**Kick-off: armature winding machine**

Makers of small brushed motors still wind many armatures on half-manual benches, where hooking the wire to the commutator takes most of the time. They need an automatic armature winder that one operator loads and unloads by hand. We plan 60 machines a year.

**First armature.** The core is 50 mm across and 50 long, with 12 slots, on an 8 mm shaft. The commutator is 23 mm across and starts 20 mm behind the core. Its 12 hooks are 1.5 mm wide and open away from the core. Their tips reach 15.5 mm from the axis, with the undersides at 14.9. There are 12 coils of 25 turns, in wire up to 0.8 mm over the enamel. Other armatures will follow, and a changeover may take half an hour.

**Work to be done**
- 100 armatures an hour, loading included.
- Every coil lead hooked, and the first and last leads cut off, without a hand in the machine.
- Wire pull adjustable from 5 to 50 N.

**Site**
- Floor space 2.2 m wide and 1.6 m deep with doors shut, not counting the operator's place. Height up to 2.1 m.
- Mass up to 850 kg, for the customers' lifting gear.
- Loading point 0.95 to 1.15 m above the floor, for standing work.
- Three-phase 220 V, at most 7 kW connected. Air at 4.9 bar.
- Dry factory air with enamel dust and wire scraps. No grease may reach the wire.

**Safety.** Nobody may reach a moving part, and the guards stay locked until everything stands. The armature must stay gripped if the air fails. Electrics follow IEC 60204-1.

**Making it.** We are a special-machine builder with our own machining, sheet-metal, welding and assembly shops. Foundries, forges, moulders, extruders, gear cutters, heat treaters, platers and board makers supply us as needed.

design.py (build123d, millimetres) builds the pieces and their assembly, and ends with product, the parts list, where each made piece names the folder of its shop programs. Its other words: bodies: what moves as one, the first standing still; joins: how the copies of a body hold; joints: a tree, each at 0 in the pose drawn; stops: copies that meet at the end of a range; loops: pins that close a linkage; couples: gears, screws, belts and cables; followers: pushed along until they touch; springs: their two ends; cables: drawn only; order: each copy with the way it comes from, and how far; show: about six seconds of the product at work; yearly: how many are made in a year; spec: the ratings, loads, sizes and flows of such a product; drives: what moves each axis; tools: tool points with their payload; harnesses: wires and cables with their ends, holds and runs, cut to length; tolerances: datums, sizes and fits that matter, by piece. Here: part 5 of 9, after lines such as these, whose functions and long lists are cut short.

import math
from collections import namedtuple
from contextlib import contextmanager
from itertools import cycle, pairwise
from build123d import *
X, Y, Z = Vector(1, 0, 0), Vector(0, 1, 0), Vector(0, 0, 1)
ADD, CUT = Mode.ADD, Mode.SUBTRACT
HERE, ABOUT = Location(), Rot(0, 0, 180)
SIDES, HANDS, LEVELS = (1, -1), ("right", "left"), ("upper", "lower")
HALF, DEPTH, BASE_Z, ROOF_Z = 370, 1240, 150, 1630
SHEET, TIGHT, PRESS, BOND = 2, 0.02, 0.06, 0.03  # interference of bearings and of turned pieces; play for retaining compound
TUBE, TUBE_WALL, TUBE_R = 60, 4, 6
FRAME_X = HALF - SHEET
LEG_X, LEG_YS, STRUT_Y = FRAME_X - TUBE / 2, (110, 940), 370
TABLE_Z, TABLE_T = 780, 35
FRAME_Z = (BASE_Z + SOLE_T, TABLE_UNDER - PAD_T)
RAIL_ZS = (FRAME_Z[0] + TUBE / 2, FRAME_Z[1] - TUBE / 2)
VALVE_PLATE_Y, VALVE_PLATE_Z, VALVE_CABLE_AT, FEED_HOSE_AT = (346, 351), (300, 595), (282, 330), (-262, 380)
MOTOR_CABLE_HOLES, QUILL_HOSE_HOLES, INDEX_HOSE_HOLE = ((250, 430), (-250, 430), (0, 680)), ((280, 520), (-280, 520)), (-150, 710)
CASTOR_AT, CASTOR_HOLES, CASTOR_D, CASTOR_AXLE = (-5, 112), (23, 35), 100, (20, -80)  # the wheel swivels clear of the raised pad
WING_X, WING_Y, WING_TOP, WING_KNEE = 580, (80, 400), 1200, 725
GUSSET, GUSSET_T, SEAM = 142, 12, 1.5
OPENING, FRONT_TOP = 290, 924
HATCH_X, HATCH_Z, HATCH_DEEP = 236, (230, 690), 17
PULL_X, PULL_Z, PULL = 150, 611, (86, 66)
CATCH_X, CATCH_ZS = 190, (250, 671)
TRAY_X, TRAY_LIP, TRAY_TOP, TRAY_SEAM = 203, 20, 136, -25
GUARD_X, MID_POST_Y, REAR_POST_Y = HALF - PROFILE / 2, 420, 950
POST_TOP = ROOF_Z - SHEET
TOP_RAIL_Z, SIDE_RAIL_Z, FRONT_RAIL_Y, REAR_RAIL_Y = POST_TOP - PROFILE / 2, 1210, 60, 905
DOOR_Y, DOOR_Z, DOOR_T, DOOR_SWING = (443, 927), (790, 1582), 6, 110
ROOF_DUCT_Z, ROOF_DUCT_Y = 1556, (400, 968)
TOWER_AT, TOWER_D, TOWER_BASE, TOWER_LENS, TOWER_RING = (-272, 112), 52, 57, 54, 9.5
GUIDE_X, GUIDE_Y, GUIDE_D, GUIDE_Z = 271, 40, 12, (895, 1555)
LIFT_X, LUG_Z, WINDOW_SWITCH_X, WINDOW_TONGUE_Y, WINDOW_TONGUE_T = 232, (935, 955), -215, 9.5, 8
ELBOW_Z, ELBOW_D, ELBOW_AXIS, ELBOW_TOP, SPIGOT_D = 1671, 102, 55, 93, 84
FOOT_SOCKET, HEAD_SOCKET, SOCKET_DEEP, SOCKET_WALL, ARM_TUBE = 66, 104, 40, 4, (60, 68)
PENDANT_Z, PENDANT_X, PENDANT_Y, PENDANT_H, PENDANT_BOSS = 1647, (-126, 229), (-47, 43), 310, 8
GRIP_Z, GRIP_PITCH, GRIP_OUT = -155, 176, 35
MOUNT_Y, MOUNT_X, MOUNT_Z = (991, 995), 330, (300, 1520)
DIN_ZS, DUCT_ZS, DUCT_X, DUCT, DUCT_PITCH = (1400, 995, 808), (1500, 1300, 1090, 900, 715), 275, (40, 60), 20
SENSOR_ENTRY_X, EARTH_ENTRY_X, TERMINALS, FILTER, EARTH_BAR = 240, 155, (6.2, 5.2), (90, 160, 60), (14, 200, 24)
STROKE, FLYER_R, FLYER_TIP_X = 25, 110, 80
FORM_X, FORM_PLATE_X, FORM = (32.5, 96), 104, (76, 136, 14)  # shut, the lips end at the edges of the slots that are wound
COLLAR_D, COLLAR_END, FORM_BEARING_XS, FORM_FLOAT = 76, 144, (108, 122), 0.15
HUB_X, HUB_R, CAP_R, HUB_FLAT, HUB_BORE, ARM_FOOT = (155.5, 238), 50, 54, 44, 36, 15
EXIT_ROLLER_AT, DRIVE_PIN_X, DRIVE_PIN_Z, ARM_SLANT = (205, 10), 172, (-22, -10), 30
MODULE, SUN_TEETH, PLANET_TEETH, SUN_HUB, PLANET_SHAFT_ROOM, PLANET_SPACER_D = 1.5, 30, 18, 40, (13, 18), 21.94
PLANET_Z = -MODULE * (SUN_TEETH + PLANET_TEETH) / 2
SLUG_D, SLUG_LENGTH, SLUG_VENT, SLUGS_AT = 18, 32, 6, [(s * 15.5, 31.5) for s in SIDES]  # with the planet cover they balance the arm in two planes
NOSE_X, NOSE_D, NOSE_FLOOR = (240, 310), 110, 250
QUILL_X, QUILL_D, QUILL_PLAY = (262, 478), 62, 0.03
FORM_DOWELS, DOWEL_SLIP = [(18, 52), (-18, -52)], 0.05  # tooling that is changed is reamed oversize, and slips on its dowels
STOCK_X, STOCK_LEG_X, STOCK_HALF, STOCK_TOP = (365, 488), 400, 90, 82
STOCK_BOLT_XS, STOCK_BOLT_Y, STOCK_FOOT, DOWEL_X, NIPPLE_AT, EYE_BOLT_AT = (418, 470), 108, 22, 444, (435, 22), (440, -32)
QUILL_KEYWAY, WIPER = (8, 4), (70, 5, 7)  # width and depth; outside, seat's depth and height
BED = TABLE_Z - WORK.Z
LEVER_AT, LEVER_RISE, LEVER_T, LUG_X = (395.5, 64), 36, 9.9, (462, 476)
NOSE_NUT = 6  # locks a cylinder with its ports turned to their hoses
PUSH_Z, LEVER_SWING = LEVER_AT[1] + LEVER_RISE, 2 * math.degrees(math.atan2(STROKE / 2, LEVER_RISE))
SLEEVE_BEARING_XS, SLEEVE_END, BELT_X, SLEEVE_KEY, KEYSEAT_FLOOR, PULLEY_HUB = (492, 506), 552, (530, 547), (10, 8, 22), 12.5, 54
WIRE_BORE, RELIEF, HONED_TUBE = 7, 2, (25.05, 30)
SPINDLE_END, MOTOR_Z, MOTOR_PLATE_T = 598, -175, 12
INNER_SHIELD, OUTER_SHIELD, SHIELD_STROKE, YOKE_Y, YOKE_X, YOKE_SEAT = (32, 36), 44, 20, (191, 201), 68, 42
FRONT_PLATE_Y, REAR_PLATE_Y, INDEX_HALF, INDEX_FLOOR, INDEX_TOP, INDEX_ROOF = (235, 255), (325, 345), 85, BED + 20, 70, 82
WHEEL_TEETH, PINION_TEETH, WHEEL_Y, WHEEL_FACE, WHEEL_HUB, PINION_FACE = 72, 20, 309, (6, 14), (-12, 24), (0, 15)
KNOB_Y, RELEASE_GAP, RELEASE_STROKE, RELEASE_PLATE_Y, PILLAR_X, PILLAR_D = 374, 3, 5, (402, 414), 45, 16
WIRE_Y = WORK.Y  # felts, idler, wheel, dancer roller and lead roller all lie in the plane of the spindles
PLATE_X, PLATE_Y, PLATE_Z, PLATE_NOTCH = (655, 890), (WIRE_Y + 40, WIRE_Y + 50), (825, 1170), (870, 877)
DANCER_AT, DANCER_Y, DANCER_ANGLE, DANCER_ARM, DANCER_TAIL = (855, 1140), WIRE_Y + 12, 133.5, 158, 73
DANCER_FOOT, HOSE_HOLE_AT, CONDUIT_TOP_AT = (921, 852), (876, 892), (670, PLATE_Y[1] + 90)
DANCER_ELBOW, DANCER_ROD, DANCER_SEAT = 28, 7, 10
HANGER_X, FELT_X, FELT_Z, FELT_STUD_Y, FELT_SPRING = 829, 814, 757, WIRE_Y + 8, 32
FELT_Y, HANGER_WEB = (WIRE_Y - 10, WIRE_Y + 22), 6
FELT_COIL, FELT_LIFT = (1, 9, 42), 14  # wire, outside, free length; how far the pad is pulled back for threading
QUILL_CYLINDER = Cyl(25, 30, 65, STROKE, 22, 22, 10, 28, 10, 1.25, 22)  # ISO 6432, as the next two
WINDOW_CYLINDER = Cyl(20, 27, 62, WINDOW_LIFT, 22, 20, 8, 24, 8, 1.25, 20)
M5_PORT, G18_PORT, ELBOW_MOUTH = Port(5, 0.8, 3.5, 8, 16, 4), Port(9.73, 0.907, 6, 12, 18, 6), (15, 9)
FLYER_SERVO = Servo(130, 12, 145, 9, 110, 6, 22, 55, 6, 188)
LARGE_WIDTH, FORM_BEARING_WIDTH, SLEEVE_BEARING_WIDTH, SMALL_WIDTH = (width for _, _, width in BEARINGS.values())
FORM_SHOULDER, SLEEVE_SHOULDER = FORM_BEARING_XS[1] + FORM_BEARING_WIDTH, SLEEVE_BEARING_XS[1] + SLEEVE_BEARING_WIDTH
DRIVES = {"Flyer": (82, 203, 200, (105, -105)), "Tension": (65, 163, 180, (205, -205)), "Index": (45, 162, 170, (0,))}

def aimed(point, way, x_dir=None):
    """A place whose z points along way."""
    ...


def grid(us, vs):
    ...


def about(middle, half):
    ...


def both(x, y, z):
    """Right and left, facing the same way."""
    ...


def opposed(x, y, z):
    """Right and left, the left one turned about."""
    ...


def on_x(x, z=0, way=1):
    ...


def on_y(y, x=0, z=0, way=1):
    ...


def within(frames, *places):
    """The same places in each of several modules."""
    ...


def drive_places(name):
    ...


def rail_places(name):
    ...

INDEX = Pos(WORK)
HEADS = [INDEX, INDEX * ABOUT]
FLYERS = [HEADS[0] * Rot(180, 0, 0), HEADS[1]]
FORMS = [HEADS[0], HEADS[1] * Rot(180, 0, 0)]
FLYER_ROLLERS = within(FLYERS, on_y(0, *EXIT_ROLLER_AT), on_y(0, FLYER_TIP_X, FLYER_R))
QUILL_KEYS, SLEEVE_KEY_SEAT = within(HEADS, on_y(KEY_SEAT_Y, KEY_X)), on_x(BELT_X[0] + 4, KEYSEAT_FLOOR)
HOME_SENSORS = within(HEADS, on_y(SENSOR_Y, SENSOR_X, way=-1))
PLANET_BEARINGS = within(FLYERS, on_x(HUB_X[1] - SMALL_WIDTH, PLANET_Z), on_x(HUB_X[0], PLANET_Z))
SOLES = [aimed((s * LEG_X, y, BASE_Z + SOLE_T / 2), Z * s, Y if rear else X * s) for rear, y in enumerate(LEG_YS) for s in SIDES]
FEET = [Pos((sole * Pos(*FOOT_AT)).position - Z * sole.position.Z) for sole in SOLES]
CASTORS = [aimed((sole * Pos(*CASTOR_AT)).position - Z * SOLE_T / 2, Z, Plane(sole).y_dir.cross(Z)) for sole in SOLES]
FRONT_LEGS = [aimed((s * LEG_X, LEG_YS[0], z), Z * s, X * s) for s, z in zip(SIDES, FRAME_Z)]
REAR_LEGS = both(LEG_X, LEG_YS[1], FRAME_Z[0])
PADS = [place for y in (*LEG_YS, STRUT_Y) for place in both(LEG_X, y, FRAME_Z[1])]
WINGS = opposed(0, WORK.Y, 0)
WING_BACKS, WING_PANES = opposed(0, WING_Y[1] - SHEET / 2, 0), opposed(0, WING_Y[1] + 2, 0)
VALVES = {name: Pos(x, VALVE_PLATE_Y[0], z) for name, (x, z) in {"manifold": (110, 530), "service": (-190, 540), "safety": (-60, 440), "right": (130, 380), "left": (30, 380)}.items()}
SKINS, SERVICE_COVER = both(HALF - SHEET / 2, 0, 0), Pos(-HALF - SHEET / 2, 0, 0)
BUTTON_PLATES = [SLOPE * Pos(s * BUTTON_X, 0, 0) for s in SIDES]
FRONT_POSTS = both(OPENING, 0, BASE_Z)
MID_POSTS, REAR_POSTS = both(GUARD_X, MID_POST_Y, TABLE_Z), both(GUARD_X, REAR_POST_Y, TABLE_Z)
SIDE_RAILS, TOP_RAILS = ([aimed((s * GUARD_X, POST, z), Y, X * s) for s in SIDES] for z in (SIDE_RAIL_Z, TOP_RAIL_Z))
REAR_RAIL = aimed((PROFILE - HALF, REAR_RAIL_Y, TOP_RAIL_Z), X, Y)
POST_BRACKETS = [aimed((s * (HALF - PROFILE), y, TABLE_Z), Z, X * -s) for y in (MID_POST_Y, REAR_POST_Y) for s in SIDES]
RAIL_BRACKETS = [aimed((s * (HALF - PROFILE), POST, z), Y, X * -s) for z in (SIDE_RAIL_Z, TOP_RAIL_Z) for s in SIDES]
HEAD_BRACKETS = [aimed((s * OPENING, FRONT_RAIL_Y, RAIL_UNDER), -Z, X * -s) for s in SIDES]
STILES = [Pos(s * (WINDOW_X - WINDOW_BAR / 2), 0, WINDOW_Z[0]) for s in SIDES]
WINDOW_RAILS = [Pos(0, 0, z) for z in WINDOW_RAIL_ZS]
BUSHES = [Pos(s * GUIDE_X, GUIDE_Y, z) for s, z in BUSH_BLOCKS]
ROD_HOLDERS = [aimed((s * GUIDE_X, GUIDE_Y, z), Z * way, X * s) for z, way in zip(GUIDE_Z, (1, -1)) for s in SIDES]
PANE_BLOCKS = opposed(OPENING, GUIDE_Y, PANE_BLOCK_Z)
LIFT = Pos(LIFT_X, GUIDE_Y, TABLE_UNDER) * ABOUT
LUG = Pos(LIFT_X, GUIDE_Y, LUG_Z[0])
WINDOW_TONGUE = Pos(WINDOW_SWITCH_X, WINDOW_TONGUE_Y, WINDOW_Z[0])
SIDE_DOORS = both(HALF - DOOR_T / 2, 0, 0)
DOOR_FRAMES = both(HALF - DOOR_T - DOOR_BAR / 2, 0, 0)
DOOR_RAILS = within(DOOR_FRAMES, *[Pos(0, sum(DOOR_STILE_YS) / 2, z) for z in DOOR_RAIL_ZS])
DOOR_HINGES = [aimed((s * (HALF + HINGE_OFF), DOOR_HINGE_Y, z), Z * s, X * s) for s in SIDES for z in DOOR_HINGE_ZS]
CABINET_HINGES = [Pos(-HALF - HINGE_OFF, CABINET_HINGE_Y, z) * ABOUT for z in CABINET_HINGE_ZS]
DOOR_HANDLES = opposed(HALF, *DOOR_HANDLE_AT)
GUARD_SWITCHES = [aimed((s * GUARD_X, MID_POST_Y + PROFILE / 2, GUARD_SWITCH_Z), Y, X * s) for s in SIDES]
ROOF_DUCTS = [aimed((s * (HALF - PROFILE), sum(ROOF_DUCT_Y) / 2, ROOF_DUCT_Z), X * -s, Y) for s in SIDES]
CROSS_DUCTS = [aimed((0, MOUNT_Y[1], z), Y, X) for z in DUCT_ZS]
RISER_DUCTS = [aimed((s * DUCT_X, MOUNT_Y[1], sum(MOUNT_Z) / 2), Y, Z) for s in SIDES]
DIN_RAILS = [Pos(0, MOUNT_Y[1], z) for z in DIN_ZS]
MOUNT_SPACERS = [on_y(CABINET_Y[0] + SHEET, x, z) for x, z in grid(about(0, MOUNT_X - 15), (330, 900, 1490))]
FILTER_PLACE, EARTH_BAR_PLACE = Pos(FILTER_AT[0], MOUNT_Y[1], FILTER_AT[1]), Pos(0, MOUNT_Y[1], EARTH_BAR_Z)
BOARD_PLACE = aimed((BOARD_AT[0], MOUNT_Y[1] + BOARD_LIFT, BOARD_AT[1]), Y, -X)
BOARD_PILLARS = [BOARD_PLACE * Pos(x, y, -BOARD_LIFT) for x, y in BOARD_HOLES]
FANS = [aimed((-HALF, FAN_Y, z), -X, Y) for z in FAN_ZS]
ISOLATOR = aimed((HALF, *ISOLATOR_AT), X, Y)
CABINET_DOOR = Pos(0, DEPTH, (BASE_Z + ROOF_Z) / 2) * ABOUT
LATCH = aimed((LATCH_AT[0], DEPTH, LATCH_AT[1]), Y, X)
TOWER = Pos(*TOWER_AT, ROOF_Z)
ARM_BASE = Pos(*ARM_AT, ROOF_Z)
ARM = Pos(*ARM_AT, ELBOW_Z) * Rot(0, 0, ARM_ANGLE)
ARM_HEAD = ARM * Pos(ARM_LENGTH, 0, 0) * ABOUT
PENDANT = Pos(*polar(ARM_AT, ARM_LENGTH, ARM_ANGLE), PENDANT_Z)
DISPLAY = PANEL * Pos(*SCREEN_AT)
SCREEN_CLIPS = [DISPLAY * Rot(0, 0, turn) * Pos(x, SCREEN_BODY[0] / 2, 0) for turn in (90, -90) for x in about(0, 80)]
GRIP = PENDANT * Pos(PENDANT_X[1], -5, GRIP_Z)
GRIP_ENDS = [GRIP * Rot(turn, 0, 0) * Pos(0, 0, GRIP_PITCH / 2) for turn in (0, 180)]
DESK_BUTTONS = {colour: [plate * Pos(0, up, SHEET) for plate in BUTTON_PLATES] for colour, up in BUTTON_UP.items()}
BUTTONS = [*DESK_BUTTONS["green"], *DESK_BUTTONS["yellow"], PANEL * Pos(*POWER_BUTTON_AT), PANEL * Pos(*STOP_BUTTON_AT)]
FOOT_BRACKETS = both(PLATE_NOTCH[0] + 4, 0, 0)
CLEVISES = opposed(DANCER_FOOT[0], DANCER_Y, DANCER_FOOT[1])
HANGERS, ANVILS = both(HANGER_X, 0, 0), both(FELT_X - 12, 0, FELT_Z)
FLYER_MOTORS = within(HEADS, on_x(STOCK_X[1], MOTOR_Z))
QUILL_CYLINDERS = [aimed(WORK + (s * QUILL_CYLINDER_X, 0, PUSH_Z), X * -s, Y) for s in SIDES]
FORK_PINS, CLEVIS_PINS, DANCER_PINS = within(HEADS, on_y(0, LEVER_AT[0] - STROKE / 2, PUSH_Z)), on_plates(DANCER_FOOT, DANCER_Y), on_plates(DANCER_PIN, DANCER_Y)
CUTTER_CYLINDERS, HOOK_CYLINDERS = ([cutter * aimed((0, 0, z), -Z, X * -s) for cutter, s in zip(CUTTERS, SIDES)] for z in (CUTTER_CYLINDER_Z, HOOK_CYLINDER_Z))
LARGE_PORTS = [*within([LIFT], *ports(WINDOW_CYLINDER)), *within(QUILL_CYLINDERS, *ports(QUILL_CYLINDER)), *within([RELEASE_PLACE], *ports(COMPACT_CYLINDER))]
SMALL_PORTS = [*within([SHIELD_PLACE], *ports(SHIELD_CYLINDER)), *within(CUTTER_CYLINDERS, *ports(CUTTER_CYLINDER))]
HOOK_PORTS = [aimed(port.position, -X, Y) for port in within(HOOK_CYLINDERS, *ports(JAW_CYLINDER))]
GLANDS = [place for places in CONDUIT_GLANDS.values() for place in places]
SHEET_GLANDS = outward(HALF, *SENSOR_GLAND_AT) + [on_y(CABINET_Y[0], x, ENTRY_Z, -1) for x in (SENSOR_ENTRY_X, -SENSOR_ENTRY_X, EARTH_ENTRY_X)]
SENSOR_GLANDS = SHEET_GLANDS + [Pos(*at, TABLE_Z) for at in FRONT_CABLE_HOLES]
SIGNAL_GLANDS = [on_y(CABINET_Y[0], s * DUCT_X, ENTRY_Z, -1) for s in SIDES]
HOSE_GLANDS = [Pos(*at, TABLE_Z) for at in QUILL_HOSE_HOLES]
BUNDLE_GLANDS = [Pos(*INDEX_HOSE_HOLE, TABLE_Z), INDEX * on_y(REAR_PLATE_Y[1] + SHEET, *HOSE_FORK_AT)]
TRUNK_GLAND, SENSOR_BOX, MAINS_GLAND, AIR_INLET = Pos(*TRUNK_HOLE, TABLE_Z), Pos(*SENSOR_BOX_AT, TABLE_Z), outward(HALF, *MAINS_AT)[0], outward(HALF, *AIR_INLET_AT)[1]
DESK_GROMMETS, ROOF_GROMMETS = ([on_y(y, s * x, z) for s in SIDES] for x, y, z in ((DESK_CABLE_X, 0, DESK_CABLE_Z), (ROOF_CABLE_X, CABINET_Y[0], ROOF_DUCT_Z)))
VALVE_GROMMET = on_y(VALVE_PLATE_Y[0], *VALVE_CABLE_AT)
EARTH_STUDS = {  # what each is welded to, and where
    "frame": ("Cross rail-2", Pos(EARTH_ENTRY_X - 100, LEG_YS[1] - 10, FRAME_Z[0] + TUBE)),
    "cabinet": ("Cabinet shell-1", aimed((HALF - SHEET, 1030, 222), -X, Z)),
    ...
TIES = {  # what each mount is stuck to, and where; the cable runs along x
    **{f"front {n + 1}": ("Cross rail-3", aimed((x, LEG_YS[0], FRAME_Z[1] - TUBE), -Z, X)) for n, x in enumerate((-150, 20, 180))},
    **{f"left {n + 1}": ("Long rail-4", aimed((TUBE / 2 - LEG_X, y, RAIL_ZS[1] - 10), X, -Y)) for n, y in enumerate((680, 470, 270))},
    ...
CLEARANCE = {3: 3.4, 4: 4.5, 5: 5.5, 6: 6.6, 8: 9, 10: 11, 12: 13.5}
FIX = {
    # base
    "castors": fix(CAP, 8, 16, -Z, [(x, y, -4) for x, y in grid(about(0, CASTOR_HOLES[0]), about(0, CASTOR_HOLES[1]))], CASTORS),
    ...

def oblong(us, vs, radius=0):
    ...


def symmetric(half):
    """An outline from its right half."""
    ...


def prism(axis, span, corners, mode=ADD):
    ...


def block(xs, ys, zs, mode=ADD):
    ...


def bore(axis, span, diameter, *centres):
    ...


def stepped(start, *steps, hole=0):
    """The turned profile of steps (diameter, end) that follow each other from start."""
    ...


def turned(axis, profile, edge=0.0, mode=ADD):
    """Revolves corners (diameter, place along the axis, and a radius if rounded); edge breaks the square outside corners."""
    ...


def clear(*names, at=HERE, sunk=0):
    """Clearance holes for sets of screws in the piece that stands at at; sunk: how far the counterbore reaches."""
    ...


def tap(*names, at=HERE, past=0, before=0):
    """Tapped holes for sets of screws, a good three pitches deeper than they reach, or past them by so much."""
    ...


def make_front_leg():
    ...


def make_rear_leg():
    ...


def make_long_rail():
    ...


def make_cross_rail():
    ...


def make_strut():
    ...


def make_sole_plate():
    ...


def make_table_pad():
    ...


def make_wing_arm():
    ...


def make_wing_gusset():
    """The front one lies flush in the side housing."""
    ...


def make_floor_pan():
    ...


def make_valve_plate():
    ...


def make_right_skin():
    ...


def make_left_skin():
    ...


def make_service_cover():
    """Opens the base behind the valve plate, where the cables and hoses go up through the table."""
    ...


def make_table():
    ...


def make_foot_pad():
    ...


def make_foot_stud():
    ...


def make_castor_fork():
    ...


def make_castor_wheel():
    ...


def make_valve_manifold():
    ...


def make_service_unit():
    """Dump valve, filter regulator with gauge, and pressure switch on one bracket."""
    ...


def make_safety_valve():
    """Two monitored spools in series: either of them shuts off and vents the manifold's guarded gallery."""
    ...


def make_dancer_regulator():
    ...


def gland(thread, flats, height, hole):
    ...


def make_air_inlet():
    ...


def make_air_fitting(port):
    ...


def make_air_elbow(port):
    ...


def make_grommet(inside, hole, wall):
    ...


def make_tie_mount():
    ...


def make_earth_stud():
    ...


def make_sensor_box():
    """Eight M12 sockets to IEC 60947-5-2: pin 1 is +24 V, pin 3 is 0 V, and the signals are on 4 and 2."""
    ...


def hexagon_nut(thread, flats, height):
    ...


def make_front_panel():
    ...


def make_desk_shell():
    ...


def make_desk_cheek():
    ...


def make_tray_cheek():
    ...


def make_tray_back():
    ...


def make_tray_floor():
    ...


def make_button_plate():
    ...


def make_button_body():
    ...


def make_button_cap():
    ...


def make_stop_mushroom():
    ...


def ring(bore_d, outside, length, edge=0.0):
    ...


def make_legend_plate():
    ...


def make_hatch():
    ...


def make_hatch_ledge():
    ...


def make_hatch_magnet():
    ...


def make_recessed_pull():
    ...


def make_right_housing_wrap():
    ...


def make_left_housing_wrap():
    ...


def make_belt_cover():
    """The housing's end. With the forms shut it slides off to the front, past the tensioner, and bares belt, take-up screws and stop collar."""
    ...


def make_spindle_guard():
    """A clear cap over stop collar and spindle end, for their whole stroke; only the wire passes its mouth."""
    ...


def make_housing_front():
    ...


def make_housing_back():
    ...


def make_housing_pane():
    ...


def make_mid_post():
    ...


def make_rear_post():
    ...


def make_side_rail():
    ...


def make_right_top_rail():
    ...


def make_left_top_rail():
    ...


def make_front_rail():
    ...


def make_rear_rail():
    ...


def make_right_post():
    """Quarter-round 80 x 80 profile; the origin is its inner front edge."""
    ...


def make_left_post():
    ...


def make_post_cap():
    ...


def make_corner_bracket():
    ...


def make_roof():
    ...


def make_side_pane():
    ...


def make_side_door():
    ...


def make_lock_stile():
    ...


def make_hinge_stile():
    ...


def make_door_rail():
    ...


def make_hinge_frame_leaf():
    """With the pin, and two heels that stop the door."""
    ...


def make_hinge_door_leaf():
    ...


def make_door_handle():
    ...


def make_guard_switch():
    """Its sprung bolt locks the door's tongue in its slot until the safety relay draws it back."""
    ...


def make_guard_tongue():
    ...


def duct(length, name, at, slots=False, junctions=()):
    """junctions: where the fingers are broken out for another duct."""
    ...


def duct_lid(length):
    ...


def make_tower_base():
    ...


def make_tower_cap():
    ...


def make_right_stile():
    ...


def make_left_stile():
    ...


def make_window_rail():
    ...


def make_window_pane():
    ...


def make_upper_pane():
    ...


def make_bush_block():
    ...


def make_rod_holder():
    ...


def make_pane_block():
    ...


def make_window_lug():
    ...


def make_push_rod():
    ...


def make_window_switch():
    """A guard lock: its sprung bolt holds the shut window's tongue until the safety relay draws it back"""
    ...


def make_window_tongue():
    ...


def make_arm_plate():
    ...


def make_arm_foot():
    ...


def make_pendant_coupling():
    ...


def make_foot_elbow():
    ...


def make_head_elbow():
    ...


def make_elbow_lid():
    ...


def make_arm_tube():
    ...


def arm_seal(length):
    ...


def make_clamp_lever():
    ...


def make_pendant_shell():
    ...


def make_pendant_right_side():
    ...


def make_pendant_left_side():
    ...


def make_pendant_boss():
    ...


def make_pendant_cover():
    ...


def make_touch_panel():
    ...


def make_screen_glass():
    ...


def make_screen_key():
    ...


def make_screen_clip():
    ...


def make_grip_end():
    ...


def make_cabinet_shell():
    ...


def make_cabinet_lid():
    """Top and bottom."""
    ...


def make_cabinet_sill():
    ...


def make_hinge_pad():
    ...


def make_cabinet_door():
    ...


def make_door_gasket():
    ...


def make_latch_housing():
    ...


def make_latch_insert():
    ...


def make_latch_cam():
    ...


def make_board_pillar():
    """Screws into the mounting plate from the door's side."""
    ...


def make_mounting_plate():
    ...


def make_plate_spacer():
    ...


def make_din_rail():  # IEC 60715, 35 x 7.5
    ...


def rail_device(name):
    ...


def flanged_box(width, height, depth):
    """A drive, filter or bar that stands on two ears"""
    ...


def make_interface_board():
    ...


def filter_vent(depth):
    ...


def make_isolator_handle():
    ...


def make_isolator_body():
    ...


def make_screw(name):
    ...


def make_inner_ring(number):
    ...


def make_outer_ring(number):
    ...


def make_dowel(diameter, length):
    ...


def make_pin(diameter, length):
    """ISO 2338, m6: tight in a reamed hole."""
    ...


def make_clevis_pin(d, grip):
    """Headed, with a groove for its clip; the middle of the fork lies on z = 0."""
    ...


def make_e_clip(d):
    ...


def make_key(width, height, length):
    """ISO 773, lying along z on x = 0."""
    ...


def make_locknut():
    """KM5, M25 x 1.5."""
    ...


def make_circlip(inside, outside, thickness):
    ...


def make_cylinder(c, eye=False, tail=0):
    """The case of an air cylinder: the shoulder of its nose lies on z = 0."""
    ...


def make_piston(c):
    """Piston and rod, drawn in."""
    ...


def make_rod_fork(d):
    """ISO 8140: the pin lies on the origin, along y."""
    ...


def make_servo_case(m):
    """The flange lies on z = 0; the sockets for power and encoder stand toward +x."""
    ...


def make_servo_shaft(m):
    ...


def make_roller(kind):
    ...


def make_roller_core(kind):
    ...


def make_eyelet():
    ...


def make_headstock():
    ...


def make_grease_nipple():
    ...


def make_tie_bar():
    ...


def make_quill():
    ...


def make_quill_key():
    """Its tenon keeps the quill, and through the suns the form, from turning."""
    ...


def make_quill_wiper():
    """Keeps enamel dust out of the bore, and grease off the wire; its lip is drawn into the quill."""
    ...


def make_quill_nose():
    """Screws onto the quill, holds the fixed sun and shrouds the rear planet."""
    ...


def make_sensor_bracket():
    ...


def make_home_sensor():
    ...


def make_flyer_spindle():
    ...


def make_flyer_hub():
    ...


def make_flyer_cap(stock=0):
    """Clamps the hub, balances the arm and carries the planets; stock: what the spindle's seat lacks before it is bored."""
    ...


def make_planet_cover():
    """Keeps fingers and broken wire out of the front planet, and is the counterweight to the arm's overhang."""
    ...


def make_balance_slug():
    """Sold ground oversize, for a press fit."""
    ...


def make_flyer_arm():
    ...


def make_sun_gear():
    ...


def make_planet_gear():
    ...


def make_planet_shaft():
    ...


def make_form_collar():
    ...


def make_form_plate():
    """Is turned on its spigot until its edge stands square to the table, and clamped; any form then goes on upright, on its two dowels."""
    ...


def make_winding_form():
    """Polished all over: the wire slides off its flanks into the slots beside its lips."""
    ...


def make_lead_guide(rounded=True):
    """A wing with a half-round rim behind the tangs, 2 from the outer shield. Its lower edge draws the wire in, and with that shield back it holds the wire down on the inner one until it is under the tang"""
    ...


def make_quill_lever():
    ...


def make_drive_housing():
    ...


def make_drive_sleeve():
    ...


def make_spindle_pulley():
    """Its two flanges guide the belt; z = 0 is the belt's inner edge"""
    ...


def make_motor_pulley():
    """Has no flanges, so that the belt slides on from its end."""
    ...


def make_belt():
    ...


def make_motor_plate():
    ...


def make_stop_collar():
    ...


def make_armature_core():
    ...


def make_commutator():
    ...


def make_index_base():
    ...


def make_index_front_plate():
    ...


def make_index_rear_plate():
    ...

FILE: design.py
def make_dancer_arm():
    with BuildPart() as part:
        turned("z", [(0, -DANCER_TAIL - 6), (DANCER_SEAT - 0.1, -DANCER_TAIL - 6, 3), (DANCER_SEAT - 0.1, 40), (DANCER_ROD, DANCER_ARM - 45), (DANCER_ROD, DANCER_ARM - 24), (6, DANCER_ARM - 22), (6, DANCER_ARM - 7), (0, DANCER_ARM - 7)], 0.5)
        for s in SIDES:
            block((s * 3, s * 6), about(0, 6), (-DANCER_TAIL - 6, 14 - DANCER_TAIL), CUT)
        bore("x", about(0, 5), 6.05, (0, -DANCER_TAIL))
    return part.part


def make_dancer_tip():
    with BuildPart() as part:
        block(about(0, 6.5), about(0, 6), (DANCER_ARM - 20, DANCER_ARM + 7))
        bore("z", (DANCER_ARM - 20, DANCER_ARM - 5), 6)  # M6
        bore("x", about(0, 7), 6, (0, DANCER_ARM))  # M6
    return part.part


def make_foot_bracket():
    with BuildPart() as part:
        prism("x", about(0, 4), oblong((DANCER_Y - 17, PLATE_Y[1] + 5), (792, PLATE_NOTCH[1] - 5), 2))
        clear("foot brackets", "clevises", at=FOOT_BRACKETS[0])
    return part.part


def make_dancer_clevis():
    with BuildPart() as part:
        prism("y", about(0, 11), [(PLATE_NOTCH[0] + 8 - DANCER_FOOT[0], -8), (8, -8, 6), (8, 8, 6), (PLATE_NOTCH[0] + 8 - DANCER_FOOT[0], 8)])
        block((-12, 10), about(0, 6), about(0, 10), CUT)
        bore("y", about(0, 11), 6)
        tap("clevises", at=CLEVISES[0])
    return part.part


def make_felt_hanger():
    top, web = (PLATE_Z[0] - 18, PLATE_Z[0]), (FELT_Y[1], FELT_Y[1] + HANGER_WEB)
    with BuildPart() as part:
        prism("x", about(0, 33), [(WIRE_Y - 8, top[1]), (WIRE_Y - 8, top[0]), (web[0], top[0]), (web[0], FELT_Z - 15), (web[1], FELT_Z - 15), (web[1], top[0]), (PLATE_Y[1] + 2, top[0]), (PLATE_Y[1] + 2, top[1])])
        bore("z", top, 7, *grid(about(0, HANGER_X - FELT_X), [WIRE_Y]))  # for the eyelet, right or left
        clear("hangers", "anvils", at=HANGERS[0])
        clear("anvils", at=HANGERS[1])
    return part.part


def make_felt_anvil():
    with BuildPart() as part:
        block(about(0, 6), FELT_Y, about(0, 13))
        bore("x", about(0, 6), 5, (FELT_STUD_Y, 0))  # M5
        tap("anvils", "wire sensors", at=ANVILS[0])
    return part.part


def felt_layer(thickness):
    with BuildPart() as part:
        prism("x", about(0, thickness / 2), oblong((FELT_Y[0], FELT_Y[1] - 1), about(0, 13), 2))
        bore("x", about(0, thickness), 5.5, (FELT_STUD_Y, 0))
    return part.part


def make_wing_nut():
    with BuildPart() as part:
        turned("z", [(0, 0), (10, 0), (8, 6.5), (0, 6.5)])
        prism("y", about(0, 1), symmetric([(4, 2), (9.5, 6), (12.5, 11.5), (8.5, 13), (3.5, 6.5)]))
        bore("z", (0, 13), 5)
    return part.part


def make_wire_sensor():
    with BuildPart() as part:
        prism("z", (-25, -13), oblong((-6, 24), about(0, 9), 3))
        block((6, 24), about(0, 9), (-14, -13), CUT)
        bore("z", (-25, -13), CLEARANCE[4])
        bore("z", (-25, -13), 6, (12, 0))
    return part.part


# ---------------------------------------------------------------- plain turned and sawn pieces
def make_spindle_spacer():
    return ring(*HONED_TUBE, QUILL_X[1] - QUILL_X[0] - 2 * LARGE_WIDTH, 0.4)


def make_planet_spacer():
    """Countersunk, so that it bears on the outer rings only."""
    (hole, mouth), length = PLANET_SHAFT_ROOM, HUB_X[1] - HUB_X[0] - 2 * SMALL_WIDTH
    with BuildPart() as part:
        turned("z", [*stepped(0, (PLANET_SPACER_D, length), hole=mouth), (hole, length - (mouth - hole) / 2), (hole, (mouth - hole) / 2)], 0.3)
    return part.part


def make_index_spacer():
    return ring(*HONED_TUBE, WHEEL_Y + WHEEL_HUB[0] - FRONT_PLATE_Y[0] - LARGE_WIDTH, 0.4)


def make_nose_washer():
    return ring(8.5, 27, 3, 0.4)


def make_shield_bush():
    return ring(24.08, INNER_SHIELD[0] - BOND, 20, 0.5)


def make_pillar():
    return ring(8.5, PILLAR_D, RELEASE_PLATE_Y[0] - REAR_PLATE_Y[1], 0.5)


def make_idler_post():
    return ring(6.2, 12, PLATE_Y[0] - WIRE_Y - 5.5, 0.5)


def make_lead_post():
    return ring(8.2, 14, PLATE_Y[0] - WIRE_Y - 15, 0.5)


def make_felt_pad():
    return felt_layer(6)


def make_felt_plate():
    return felt_layer(4)


def make_felt_spring():
    wire, outside, _ = FELT_COIL
    return ring(outside - 2 * wire, outside, FELT_SPRING)


# ---------------------------------------------------------------- assembly
def placed(piece, places):
    return [place * piece for place in places]


def screws(name):
    return placed(make_screw(name), [seat for f in FIX.values() if f.screw == name for seat in f.seats])


def nuts(name):
    return [place for f in FIX.values() if f.nut == name for place in f.nut_places]


if __name__ == "__main__":
    assembly = Compound(children=[
        *placed(make_sole_plate(), SOLES),  # Sole plate
        *placed(make_front_leg(), FRONT_LEGS),  # Front leg
        *placed(make_rear_leg(), REAR_LEGS),  # Rear leg
        *placed(make_plate_spacer(), within(FIX["cabinet on legs"].seats, aimed((0, 0, -SHEET), -Z))),  # Leg bush
        *placed(make_long_rail(), [aimed((s * LEG_X, LEG_YS[0] + TUBE / 2, z), Y, X * -s) for z in RAIL_ZS for s in SIDES]),  # Long rail
        *placed(make_cross_rail(), [aimed((TUBE / 2 - LEG_X, y, z), X, Z) for z in RAIL_ZS for y in LEG_YS]),  # Cross rail
        *placed(make_strut(), [aimed((s * LEG_X, STRUT_Y, RAIL_ZS[0] + TUBE / 2), Z, Y) for s in SIDES]),  # Strut
        *placed(make_table_pad(), PADS),  # Table pad
        *placed(make_wing_arm(), [p for y in (WING_Y[0] + 26, STRUT_Y + 4) for p in opposed(FRAME_X, y, WING_KNEE)]),  # Wing arm

        *placed(make_wing_gusset(), [p for y in (WING_Y[0] + GUSSET_T / 2, STRUT_Y + 10) for p in opposed(FRAME_X, y, WING_KNEE)]),  # Wing gusset
        Pos(0, 0, FRAME_Z[0]) * make_floor_pan(),  # Floor pan-1
        HERE * make_valve_plate(),  # Valve plate-1
        SKINS[0] * make_right_skin(),  # Right skin-1
        SKINS[1] * make_left_skin(),  # Left skin-1
        SERVICE_COVER * make_service_cover(),  # Service cover-1
        HERE * make_table(),  # Table-1
        *placed(make_foot_pad(), FEET),  # Foot pad
        *placed(make_foot_stud(), FEET),  # Foot stud
        *placed(hexagon_nut(16, 24, 14.8), [p * Pos(0, 0, BASE_Z - 14.8) for p in FEET]),  # Foot nut
        *placed(make_castor_fork(), CASTORS),  # Castor fork
        *placed(make_castor_wheel(), [p * Pos(0, *CASTOR_AXLE) for p in CASTORS]),  # Castor wheel
        VALVES["manifold"] * make_valve_manifold(),  # Valve manifold-1
        VALVES["service"] * make_service_unit(),  # Service unit-1
        VALVES["safety"] * make_safety_valve(),  # Safety valve-1
        *placed(make_dancer_regulator(), [VALVES["right"], VALVES["left"]]),  # Dancer regulator
        *placed(gland(25, 33, 30, 22.5), GLANDS),  # Conduit gland
        *placed(hexagon_nut(25, 32, 5), within(GLANDS[: -len(MOTOR_CABLE_HOLES)] + SIGNAL_GLANDS, Pos(0, 0, -SHEET - 5))),  # Conduit gland nut
        *placed(gland(12, 15, 22, 4), SENSOR_GLANDS),  # Sensor gland
        *placed(hexagon_nut(12, 17, 5), within(SHEET_GLANDS, Pos(0, 0, -SHEET - 5))),  # Sensor gland nut
        *placed(gland(25, 33, 30, 13), SIGNAL_GLANDS),  # Signal gland
        *placed(gland(20, 24, 26, 12), HOSE_GLANDS),  # Hose gland
        *placed(gland(32, 42, 42, 18.5), BUNDLE_GLANDS),  # Bundle gland
        *placed(make_air_fitting(G18_PORT), LARGE_PORTS),  # Large fitting
        *placed(make_air_fitting(M5_PORT), SMALL_PORTS),  # Small fitting
        *placed(make_air_elbow(M5_PORT), HOOK_PORTS),  # Elbow fitting
        AIR_INLET * make_air_inlet(),  # Air inlet-1
        AIR_INLET * Pos(0, 0, -SHEET - 5) * hexagon_nut(20, 26, 5),  # Air inlet nut-1
        TRUNK_GLAND * gland(20, 24, 26, 7),  # Trunk gland-1
        SENSOR_BOX * make_sensor_box(),  # Sensor box-1
        *placed(make_grommet(4, 9, SHEET), DESK_GROMMETS),  # Desk grommet
        *placed(make_grommet(26, 32, SHEET), ROOF_GROMMETS),  # Roof grommet
        VALVE_GROMMET * make_grommet(14.5, 20, VALVE_PLATE_Y[1] - VALVE_PLATE_Y[0]),  # Valve grommet-1
        *placed(make_tie_mount(), [place for _, place in TIES.values()]),  # Tie mount
        *placed(make_earth_stud(), [place for _, place in EARTH_STUDS.values()]),  # Earth stud
        *placed(hexagon_nut(6, 10, 5.2), [place * Pos(0, 0, 3) for _, place in EARTH_STUDS.values()]),  # Earth nut

        HERE * make_front_panel(),  # Front panel-1
        HERE * make_desk_shell(),  # Desk shell-1
        *placed(make_desk_cheek(), both(OPENING - SHEET / 2, 0, 0)),  # Desk cheek
        *placed(make_tray_cheek(), both(TRAY_X + SHEET / 2, 0, 0)),  # Tray cheek
        HERE * make_tray_back(),  # Tray back-1
        HERE * make_tray_floor(),  # Tray floor-1
        *placed(make_hatch_ledge(), [Pos(0, 0, HATCH_Z[0]), Pos(0, 0, HATCH_Z[1] + 1) * Rot(0, 180, 0)]),  # Hatch ledge
        *placed(make_hatch_magnet(), [on_y(SHEET, x, z) for x, z in grid(about(0, CATCH_X), CATCH_ZS)]),  # Hatch magnet
        Pos(0, 0, sum(HATCH_Z) / 2) * make_hatch(),  # Hatch-1
        *placed(make_recessed_pull(), both(PULL_X, 0, PULL_Z)),  # Recessed pull
        *placed(make_button_plate(), BUTTON_PLATES),  # Button plate
        *placed(make_button_body(), BUTTONS[:5]),  # Button body
        *placed(make_button_cap(), DESK_BUTTONS["green"]),  # Green button
        *placed(make_button_cap(), DESK_BUTTONS["yellow"]),  # Yellow button
        *placed(make_button_cap(), BUTTONS[4:5]),  # White button
        *placed(make_button_body(), BUTTONS[5:]),  # Stop button body
        *placed(make_stop_mushroom(), BUTTONS[5:]),  # Stop button
        *placed(ring(22, 29, 6), [p * Pos(0, 0, -SHEET - 6) for p in BUTTONS]),  # Button nut
        *placed(make_legend_plate(), BUTTONS),  # Legend plate

        WINGS[0] * make_right_housing_wrap(),  # Right housing wrap-1
        WINGS[1] * make_left_housing_wrap(),  # Left housing wrap-1
        *placed(make_housing_front(), opposed(0, WING_Y[0] + SHEET / 2, 0)),  # Housing front
        *placed(make_housing_back(), WING_BACKS),  # Housing back
        *placed(make_housing_pane(), WING_PANES),  # Housing pane
        *placed(make_belt_cover(), WINGS),  # Belt cover
        *placed(make_spindle_guard(), HEADS),  # Spindle guard

        FRONT_POSTS[0] * make_right_post(),  # Right post-1
        FRONT_POSTS[1] * make_left_post(),  # Left post-1
        Pos(-OPENING, 0, POST_TOP) * make_post_cap(),  # Post cap-1
        *placed(make_mid_post(), MID_POSTS),  # Mid post
        *placed(make_rear_post(), REAR_POSTS),  # Rear post
        *placed(make_side_rail(), SIDE_RAILS),  # Side rail
        TOP_RAILS[0] * make_right_top_rail(),  # Right top rail-1
        TOP_RAILS[1] * make_left_top_rail(),  # Left top rail-1
        aimed((-OPENING, FRONT_RAIL_Y, TOP_RAIL_Z), X, Y) * make_front_rail(),  # Front rail-1
        REAR_RAIL * make_rear_rail(),  # Rear rail-1
        *placed(make_corner_bracket(), POST_BRACKETS + RAIL_BRACKETS + HEAD_BRACKETS),  # Corner bracket
        HERE * make_roof(),  # Roof-1
        *placed(make_side_pane(), both(GUARD_X, 0, 0)),  # Side pane
        *placed(make_side_door(), SIDE_DOORS),  # Side door
        *placed(make_hinge_frame_leaf(), DOOR_HINGES + CABINET_HINGES),  # Hinge frame leaf
        *placed(make_hinge_door_leaf(), DOOR_HINGES + CABINET_HINGES),  # Hinge door leaf
        *placed(make_lock_stile(), DOOR_FRAMES),  # Lock stile
        *placed(make_hinge_stile(), DOOR_FRAMES),  # Hinge stile
        *placed(make_door_rail(), DOOR_RAILS),  # Door rail
        *placed(make_door_handle(), DOOR_HANDLES),  # Door handle
        *placed(make_guard_switch(), GUARD_SWITCHES),  # Guard switch
        *placed(make_guard_tongue(), GUARD_SWITCHES),  # Guard tongue
        *placed(duct(ROOF_DUCT_Y[1] - ROOF_DUCT_Y[0], "roof ducts", ROOF_DUCTS[0]), ROOF_DUCTS),  # Roof duct
        *placed(duct_lid(DOOR_Y[1] - DOOR_Y[0]), ROOF_DUCTS),  # Roof duct lid
        TOWER * make_tower_base(),  # Tower base-1
        TOWER * Pos(0, 0, TOWER_BASE) * ring(44, TOWER_D, TOWER_LENS),  # Green lens-1
        TOWER * Pos(0, 0, TOWER_BASE + TOWER_LENS + TOWER_RING) * ring(44, TOWER_D, TOWER_LENS),  # Amber lens-1
        TOWER * Pos(0, 0, TOWER_BASE + 2 * (TOWER_LENS + TOWER_RING)) * ring(44, TOWER_D, TOWER_LENS),  # Red lens-1
        *placed(ring(20, TOWER_D, TOWER_RING), [TOWER * Pos(0, 0, TOWER_BASE + TOWER_LENS + k * (TOWER_LENS + TOWER_RING)) for k in (0, 1)]),  # Tower ring
        TOWER * Pos(0, 0, TOWER_BASE + 3 * TOWER_LENS + 2 * TOWER_RING) * make_tower_cap(),  # Tower cap-1

        STILES[0] * make_right_stile(),  # Right stile-1
        STILES[1] * make_left_stile(),  # Left stile-1
        *placed(make_window_rail(), WINDOW_RAILS),  # Window rail
        HERE * make_window_pane(),  # Window pane-1
        HERE * make_upper_pane(),  # Upper pane-1
        *placed(make_bush_block(), BUSHES),  # Bush block
        *placed(ring(GUIDE_D + 0.04, 21, 30), [p * Pos(0, 0, -15) for p in BUSHES]),  # Ball bush
        *placed(make_dowel(GUIDE_D, GUIDE_Z[1] - GUIDE_Z[0]), both(GUIDE_X, GUIDE_Y, GUIDE_Z[0])),  # Guide rod
        *placed(make_rod_holder(), ROD_HOLDERS),  # Rod holder
        *placed(make_pane_block(), PANE_BLOCKS),  # Pane block
        LUG * make_window_lug(),  # Window lug-1
        LIFT * make_push_rod(),  # Push rod-1
        LIFT * make_cylinder(WINDOW_CYLINDER),  # Window cylinder-1
        LIFT * make_piston(WINDOW_CYLINDER),  # Window piston-1
        Pos(WINDOW_SWITCH_X, GUIDE_Y - 8, TABLE_Z) * make_window_switch(),  # Window switch-1
        WINDOW_TONGUE * make_window_tongue(),  # Window tongue-1

        ARM_BASE * make_arm_plate(),  # Arm plate-1
        ARM_BASE * make_arm_foot(),  # Arm foot-1
        ARM * make_foot_elbow(),  # Foot elbow-1
        ARM * make_elbow_lid(),  # Foot elbow lid-1
        ARM * Pos(0, 0, ELBOW_AXIS) * make_arm_tube(),  # Arm tube-1
        ARM * Pos(FOOT_SOCKET, 0, ELBOW_AXIS) * arm_seal(12),  # Foot seal-1
        ARM_HEAD * Pos(HEAD_SOCKET, 0, ELBOW_AXIS) * arm_seal(5),  # Head seal-1
        ARM_HEAD * make_head_elbow(),  # Head elbow-1
        ARM_HEAD * make_elbow_lid(),  # Head elbow lid-1
        PENDANT * make_pendant_coupling(),  # Pendant coupling-1
        ARM_HEAD * Rot(0, 0, 225) * on_x(SPIGOT_D / 2, 7) * make_clamp_lever(),  # Clamp lever-1
        PENDANT * make_pendant_shell(),  # Pendant shell-1
        PENDANT * Pos(PENDANT_X[1] - SHEET / 2, 0, 0) * make_pendant_right_side(),  # Pendant right side-1
        PENDANT * Pos(PENDANT_X[0] + SHEET / 2, 0, 0) * make_pendant_left_side(),  # Pendant left side-1
        PENDANT * make_pendant_boss(),  # Pendant boss-1
        PENDANT * make_pendant_cover(),  # Pendant cover-1
        DISPLAY * make_touch_panel(),  # Touch panel-1
        DISPLAY * make_screen_glass(),  # Screen glass-1
        *placed(make_screen_key(), [DISPLAY * Pos(126, 75 - 21.5 * k, 0) for k in range(8)]),  # Screen key
        *placed(make_screen_clip(), SCREEN_CLIPS),  # Screen clip
        *placed(make_grip_end(), GRIP_ENDS),  # Grip end
        GRIP * Pos(GRIP_OUT, 0, 16 - GRIP_PITCH / 2) * ring(13, 16, GRIP_PITCH - 32),  # Grip tube-1

        HERE * make_cabinet_shell(),  # Cabinet shell-1
        *placed(make_cabinet_lid(), [Pos(0, 0, BASE_Z), Pos(0, 0, POST_TOP)]),  # Cabinet lid
        *placed(make_cabinet_sill(), [Pos(0, 0, BASE_Z), Pos(0, 0, ROOF_Z) * Rot(0, 180, 0)]),  # Cabinet sill
        *placed(make_plate_spacer(), MOUNT_SPACERS),  # Plate spacer
        *placed(make_hinge_pad(), CABINET_HINGES),  # Hinge pad
        CABINET_DOOR * make_cabinet_door(),  # Cabinet door-1
        CABINET_DOOR * make_door_gasket(),  # Door gasket-1
        LATCH * make_latch_housing(),  # Latch housing-1
        LATCH * make_latch_insert(),  # Latch insert-1
        LATCH * make_latch_cam(),  # Latch cam-1
        LATCH * Pos(0, 0, -SHEET - 5) * hexagon_nut(22, 27, 5),  # Latch nut-1
        HERE * make_mounting_plate(),  # Mounting plate-1
        *placed(make_din_rail(), DIN_RAILS),  # DIN rail
        *placed(duct(2 * DUCT_X - DUCT[0] - 2, "cross ducts", CROSS_DUCTS[0], True), CROSS_DUCTS),  # Cross duct
        *placed(duct_lid(2 * DUCT_X - DUCT[0] - 2), CROSS_DUCTS),  # Cross duct lid
        *placed(duct(MOUNT_Z[1] - MOUNT_Z[0], "riser ducts", RISER_DUCTS[0], True, [z - sum(MOUNT_Z) / 2 for z in DUCT_ZS]), RISER_DUCTS),  # Riser duct
        *placed(duct_lid(MOUNT_Z[1] - MOUNT_Z[0]), RISER_DUCTS),  # Riser duct lid
        *placed(flanged_box(*DRIVES["Flyer"][:3]), drive_places("Flyer")),  # Flyer drive
        *placed(flanged_box(*DRIVES["Tension"][:3]), drive_places("Tension")),  # Tension drive
        *placed(flanged_box(*DRIVES["Index"][:3]), drive_places("Index")),  # Index drive
        *placed(rail_device("Controller"), rail_places("Controller")),  # Controller
        *placed(rail_device("Safety relay"), rail_places("Safety relay")),  # Safety relay
        *placed(rail_device("Power supply"), rail_places("Power supply")),  # Power supply
        *placed(rail_device("Main breaker"), rail_places("Main breaker")),  # Main breaker
        *placed(rail_device("Circuit protector"), rail_places("Circuit protector")),  # Circuit protector
        *placed(rail_device("Breaker"), rail_places("Breaker")),  # Breaker
        *placed(rail_device("Control breaker"), rail_places("Control breaker")),  # Control breaker
        *placed(rail_device("Contactor"), rail_places("Contactor")),  # Contactor
        *placed(rail_device("Terminal strip"), rail_places("Terminal strip")),  # Terminal strip
        *placed(rail_device("Signal strip"), rail_places("Signal strip")),  # Signal strip
        FILTER_PLACE * Rot(0, 90, 0) * flanged_box(*FILTER),  # Mains filter-1
        EARTH_BAR_PLACE * Rot(0, 90, 0) * flanged_box(*EARTH_BAR),  # Earth bar-1
        BOARD_PLACE * make_interface_board(),  # Interface board-1
        *placed(make_board_pillar(), BOARD_PILLARS),  # Board pillar
        *placed(filter_vent(55), FANS[:1]),  # Filter fan
        *placed(filter_vent(16), FANS[1:]),  # Outlet filter
        ISOLATOR * make_isolator_handle(),  # Isolator handle-1
        ISOLATOR * make_isolator_body(),  # Isolator-1
        MAINS_GLAND * gland(32, 42, 42, 14),  # Mains gland-1
        *placed(hexagon_nut(32, 41, 5), within([MAINS_GLAND, BUNDLE_GLANDS[1]], Pos(0, 0, -SHEET - 5))),  # Large gland nut

        *placed(make_headstock(), HEADS),  # Headstock
        *placed(make_pin(8, 40), within(HEADS, *[Pos(DOWEL_X, y, BED - 18) for y in about(0, STOCK_BOLT_Y)])),  # Headstock dowel
        *placed(make_grease_nipple(), within(HEADS, Pos(*NIPPLE_AT, STOCK_TOP))),  # Grease nipple
        *placed(make_quill_wiper(), within(HEADS, on_x(STOCK_X[0] + WIPER[1], way=-1))),  # Quill wiper
        *placed(make_quill_key(), QUILL_KEYS),  # Quill key
        *placed(make_tie_bar(), HEADS),  # Tie bar
        *placed(make_quill(), HEADS),  # Quill
        *placed(make_quill_nose(), HEADS),  # Quill nose
        *placed(make_sensor_bracket(), HEADS),  # Sensor bracket
        *placed(make_home_sensor(), HOME_SENSORS),  # Home sensor
        *placed(make_flyer_spindle(), FLYERS),  # Flyer spindle
        *placed(make_inner_ring("6005"), within(FLYERS, on_x(QUILL_X[0]), on_x(QUILL_X[1] - LARGE_WIDTH))),  # Spindle bearing inner
        *placed(make_outer_ring("6005"), within(HEADS, on_x(QUILL_X[0]), on_x(QUILL_X[1] - LARGE_WIDTH))),  # Spindle bearing outer
        *placed(make_spindle_spacer(), within(FLYERS, on_x(QUILL_X[0] + LARGE_WIDTH))),  # Spindle spacer
        *placed(make_locknut(), within(FLYERS, on_x(QUILL_X[1])) + [INDEX * on_y(REAR_PLATE_Y[1])]),  # Locknut
        *placed(make_eyelet(), within(FLYERS, on_x(SPINDLE_END)) + [aimed((s * FELT_X, WIRE_Y, PLATE_Z[0] - 18), -Z) for s in SIDES]),  # Eyelet
        *placed(make_flyer_hub(), FLYERS),  # Flyer hub
        *placed(make_flyer_cap(), FLYERS),  # Flyer cap
        *placed(make_planet_cover(), FLYERS),  # Planet cover
        *placed(make_balance_slug(), within(FLYERS, *[aimed((HUB_X[1], *at), -X, -Z) for at in SLUGS_AT])),  # Balance slug
        *placed(make_flyer_arm(), FLYERS),  # Flyer arm
        *placed(make_pin(6, 12), within(FLYERS, Pos(DRIVE_PIN_X, 0, DRIVE_PIN_Z[0]))),  # Drive pin
        *placed(make_pin(4, 24), within(FLYERS, on_y(-12, *EXIT_ROLLER_AT))),  # Roller pin
        *placed(make_roller("Flyer"), FLYER_ROLLERS),  # Flyer roller
        *placed(make_roller_core("Flyer"), FLYER_ROLLERS),  # Flyer roller core
        *placed(make_sun_gear(), [p for head, form in zip(HEADS, FORMS) for p in (head * on_x(NOSE_FLOOR, way=-1), form * on_x(COLLAR_END))]),  # Sun gear
        *placed(make_planet_gear(), within(FLYERS, on_x(HUB_X[1], PLANET_Z), on_x(HUB_X[0], PLANET_Z, -1))),  # Planet gear
        *placed(make_planet_shaft(), within(FLYERS, Pos(0, 0, PLANET_Z))),  # Planet shaft
        *placed(make_planet_spacer(), within(FLYERS, on_x(HUB_X[0] + SMALL_WIDTH, PLANET_Z))),  # Planet spacer
        *placed(make_inner_ring("608"), PLANET_BEARINGS),  # Planet bearing inner
        *placed(make_outer_ring("608"), PLANET_BEARINGS),  # Planet bearing outer
        *placed(make_inner_ring("6204"), within(FLYERS, *map(on_x, FORM_BEARING_XS))),  # Form bearing inner
        *placed(make_outer_ring("6204"), within(FORMS, *map(on_x, FORM_BEARING_XS))),  # Form bearing outer
        *placed(make_nose_washer(), within(FLYERS, on_x(FORM_BEARING_XS[0] - 3))),  # Nose washer
        *placed(make_form_collar(), FORMS),  # Form collar
        *placed(make_form_plate(), FORMS),  # Form plate
        *placed(make_pin(6, 16), within(FORMS, *[aimed((FORM_PLATE_X, *at), -X) for at in FORM_DOWELS])),  # Form dowel
        *placed(make_winding_form(), FORMS),  # Winding form
        *placed(make_lead_guide(), FORMS),  # Lead guide
        *placed(make_quill_lever(), within(HEADS, Pos(LEVER_AT[0], 0, LEVER_AT[1]) * Rot(0, -LEVER_SWING / 2, 0))),  # Quill lever
        *placed(ring(10.04, 14 + TIGHT, 20), within(HEADS, on_y(-10, *LEVER_AT))),  # Lever bush
        *placed(make_pin(10, 100), within(HEADS, on_y(-50, *LEVER_AT))),  # Lever pin
        *placed(make_cylinder(QUILL_CYLINDER), QUILL_CYLINDERS),  # Quill cylinder
        *placed(make_piston(QUILL_CYLINDER), within(QUILL_CYLINDERS, Pos(0, 0, STROKE))),  # Quill piston
        *placed(hexagon_nut(QUILL_CYLINDER.nose, 27, NOSE_NUT), QUILL_CYLINDERS + HOOK_CYLINDERS),  # Nose nut
        *placed(make_rod_fork(10), within(HEADS, on_x(LEVER_AT[0] - STROKE / 2, PUSH_Z, -1))),  # Quill fork
        *placed(hexagon_nut(10, 16, 5), within(HEADS, on_x(LEVER_AT[0] - STROKE / 2 + 40, PUSH_Z))),  # Fork nut
        *placed(make_clevis_pin(10, 20), FORK_PINS),  # Fork pin
        *placed(make_e_clip(10), within(FORK_PINS, Pos(0, 0, 10.1) * Rot(0, 0, 90))),  # Large clip
        *placed(make_drive_housing(), HEADS),  # Drive housing
        *placed(make_inner_ring("6007"), within(HEADS, *map(on_x, SLEEVE_BEARING_XS))),  # Sleeve bearing inner
        *placed(make_outer_ring("6007"), within(HEADS, *map(on_x, SLEEVE_BEARING_XS))),  # Sleeve bearing outer
        *placed(make_circlip(56, 65, 2), within(HEADS, on_x(SLEEVE_SHOULDER))),  # Housing circlip
        *placed(make_drive_sleeve(), HEADS),  # Drive sleeve
        *placed(make_key(*SLEEVE_KEY), within(HEADS, SLEEVE_KEY_SEAT)),  # Sleeve key
        *placed(make_circlip(33, 41, 1.5), within(HEADS, on_x(BELT_X[1] + 1.5))),  # Sleeve circlip
        *placed(make_spindle_pulley(), within(HEADS, on_x(BELT_X[0]))),  # Spindle pulley
        *placed(make_motor_pulley(), within(HEADS, on_x(BELT_X[0], MOTOR_Z))),  # Motor pulley
        *placed(make_belt(), HEADS),  # Belt
        *placed(make_motor_plate(), HEADS),  # Motor plate
        *placed(make_servo_case(FLYER_SERVO), FLYER_MOTORS),  # Flyer motor case
        *placed(make_servo_shaft(FLYER_SERVO), FLYER_MOTORS),  # Flyer motor shaft
        *placed(make_stop_collar(), HEADS),  # Stop collar

        INDEX * make_armature_core(),  # Armature core-1
        INDEX * make_commutator(),  # Commutator-1
        INDEX * make_index_base(),  # Index base-1

        INDEX * make_index_front_plate(),  # Index front plate-1
        INDEX * make_index_rear_plate(),  # Index rear plate-1
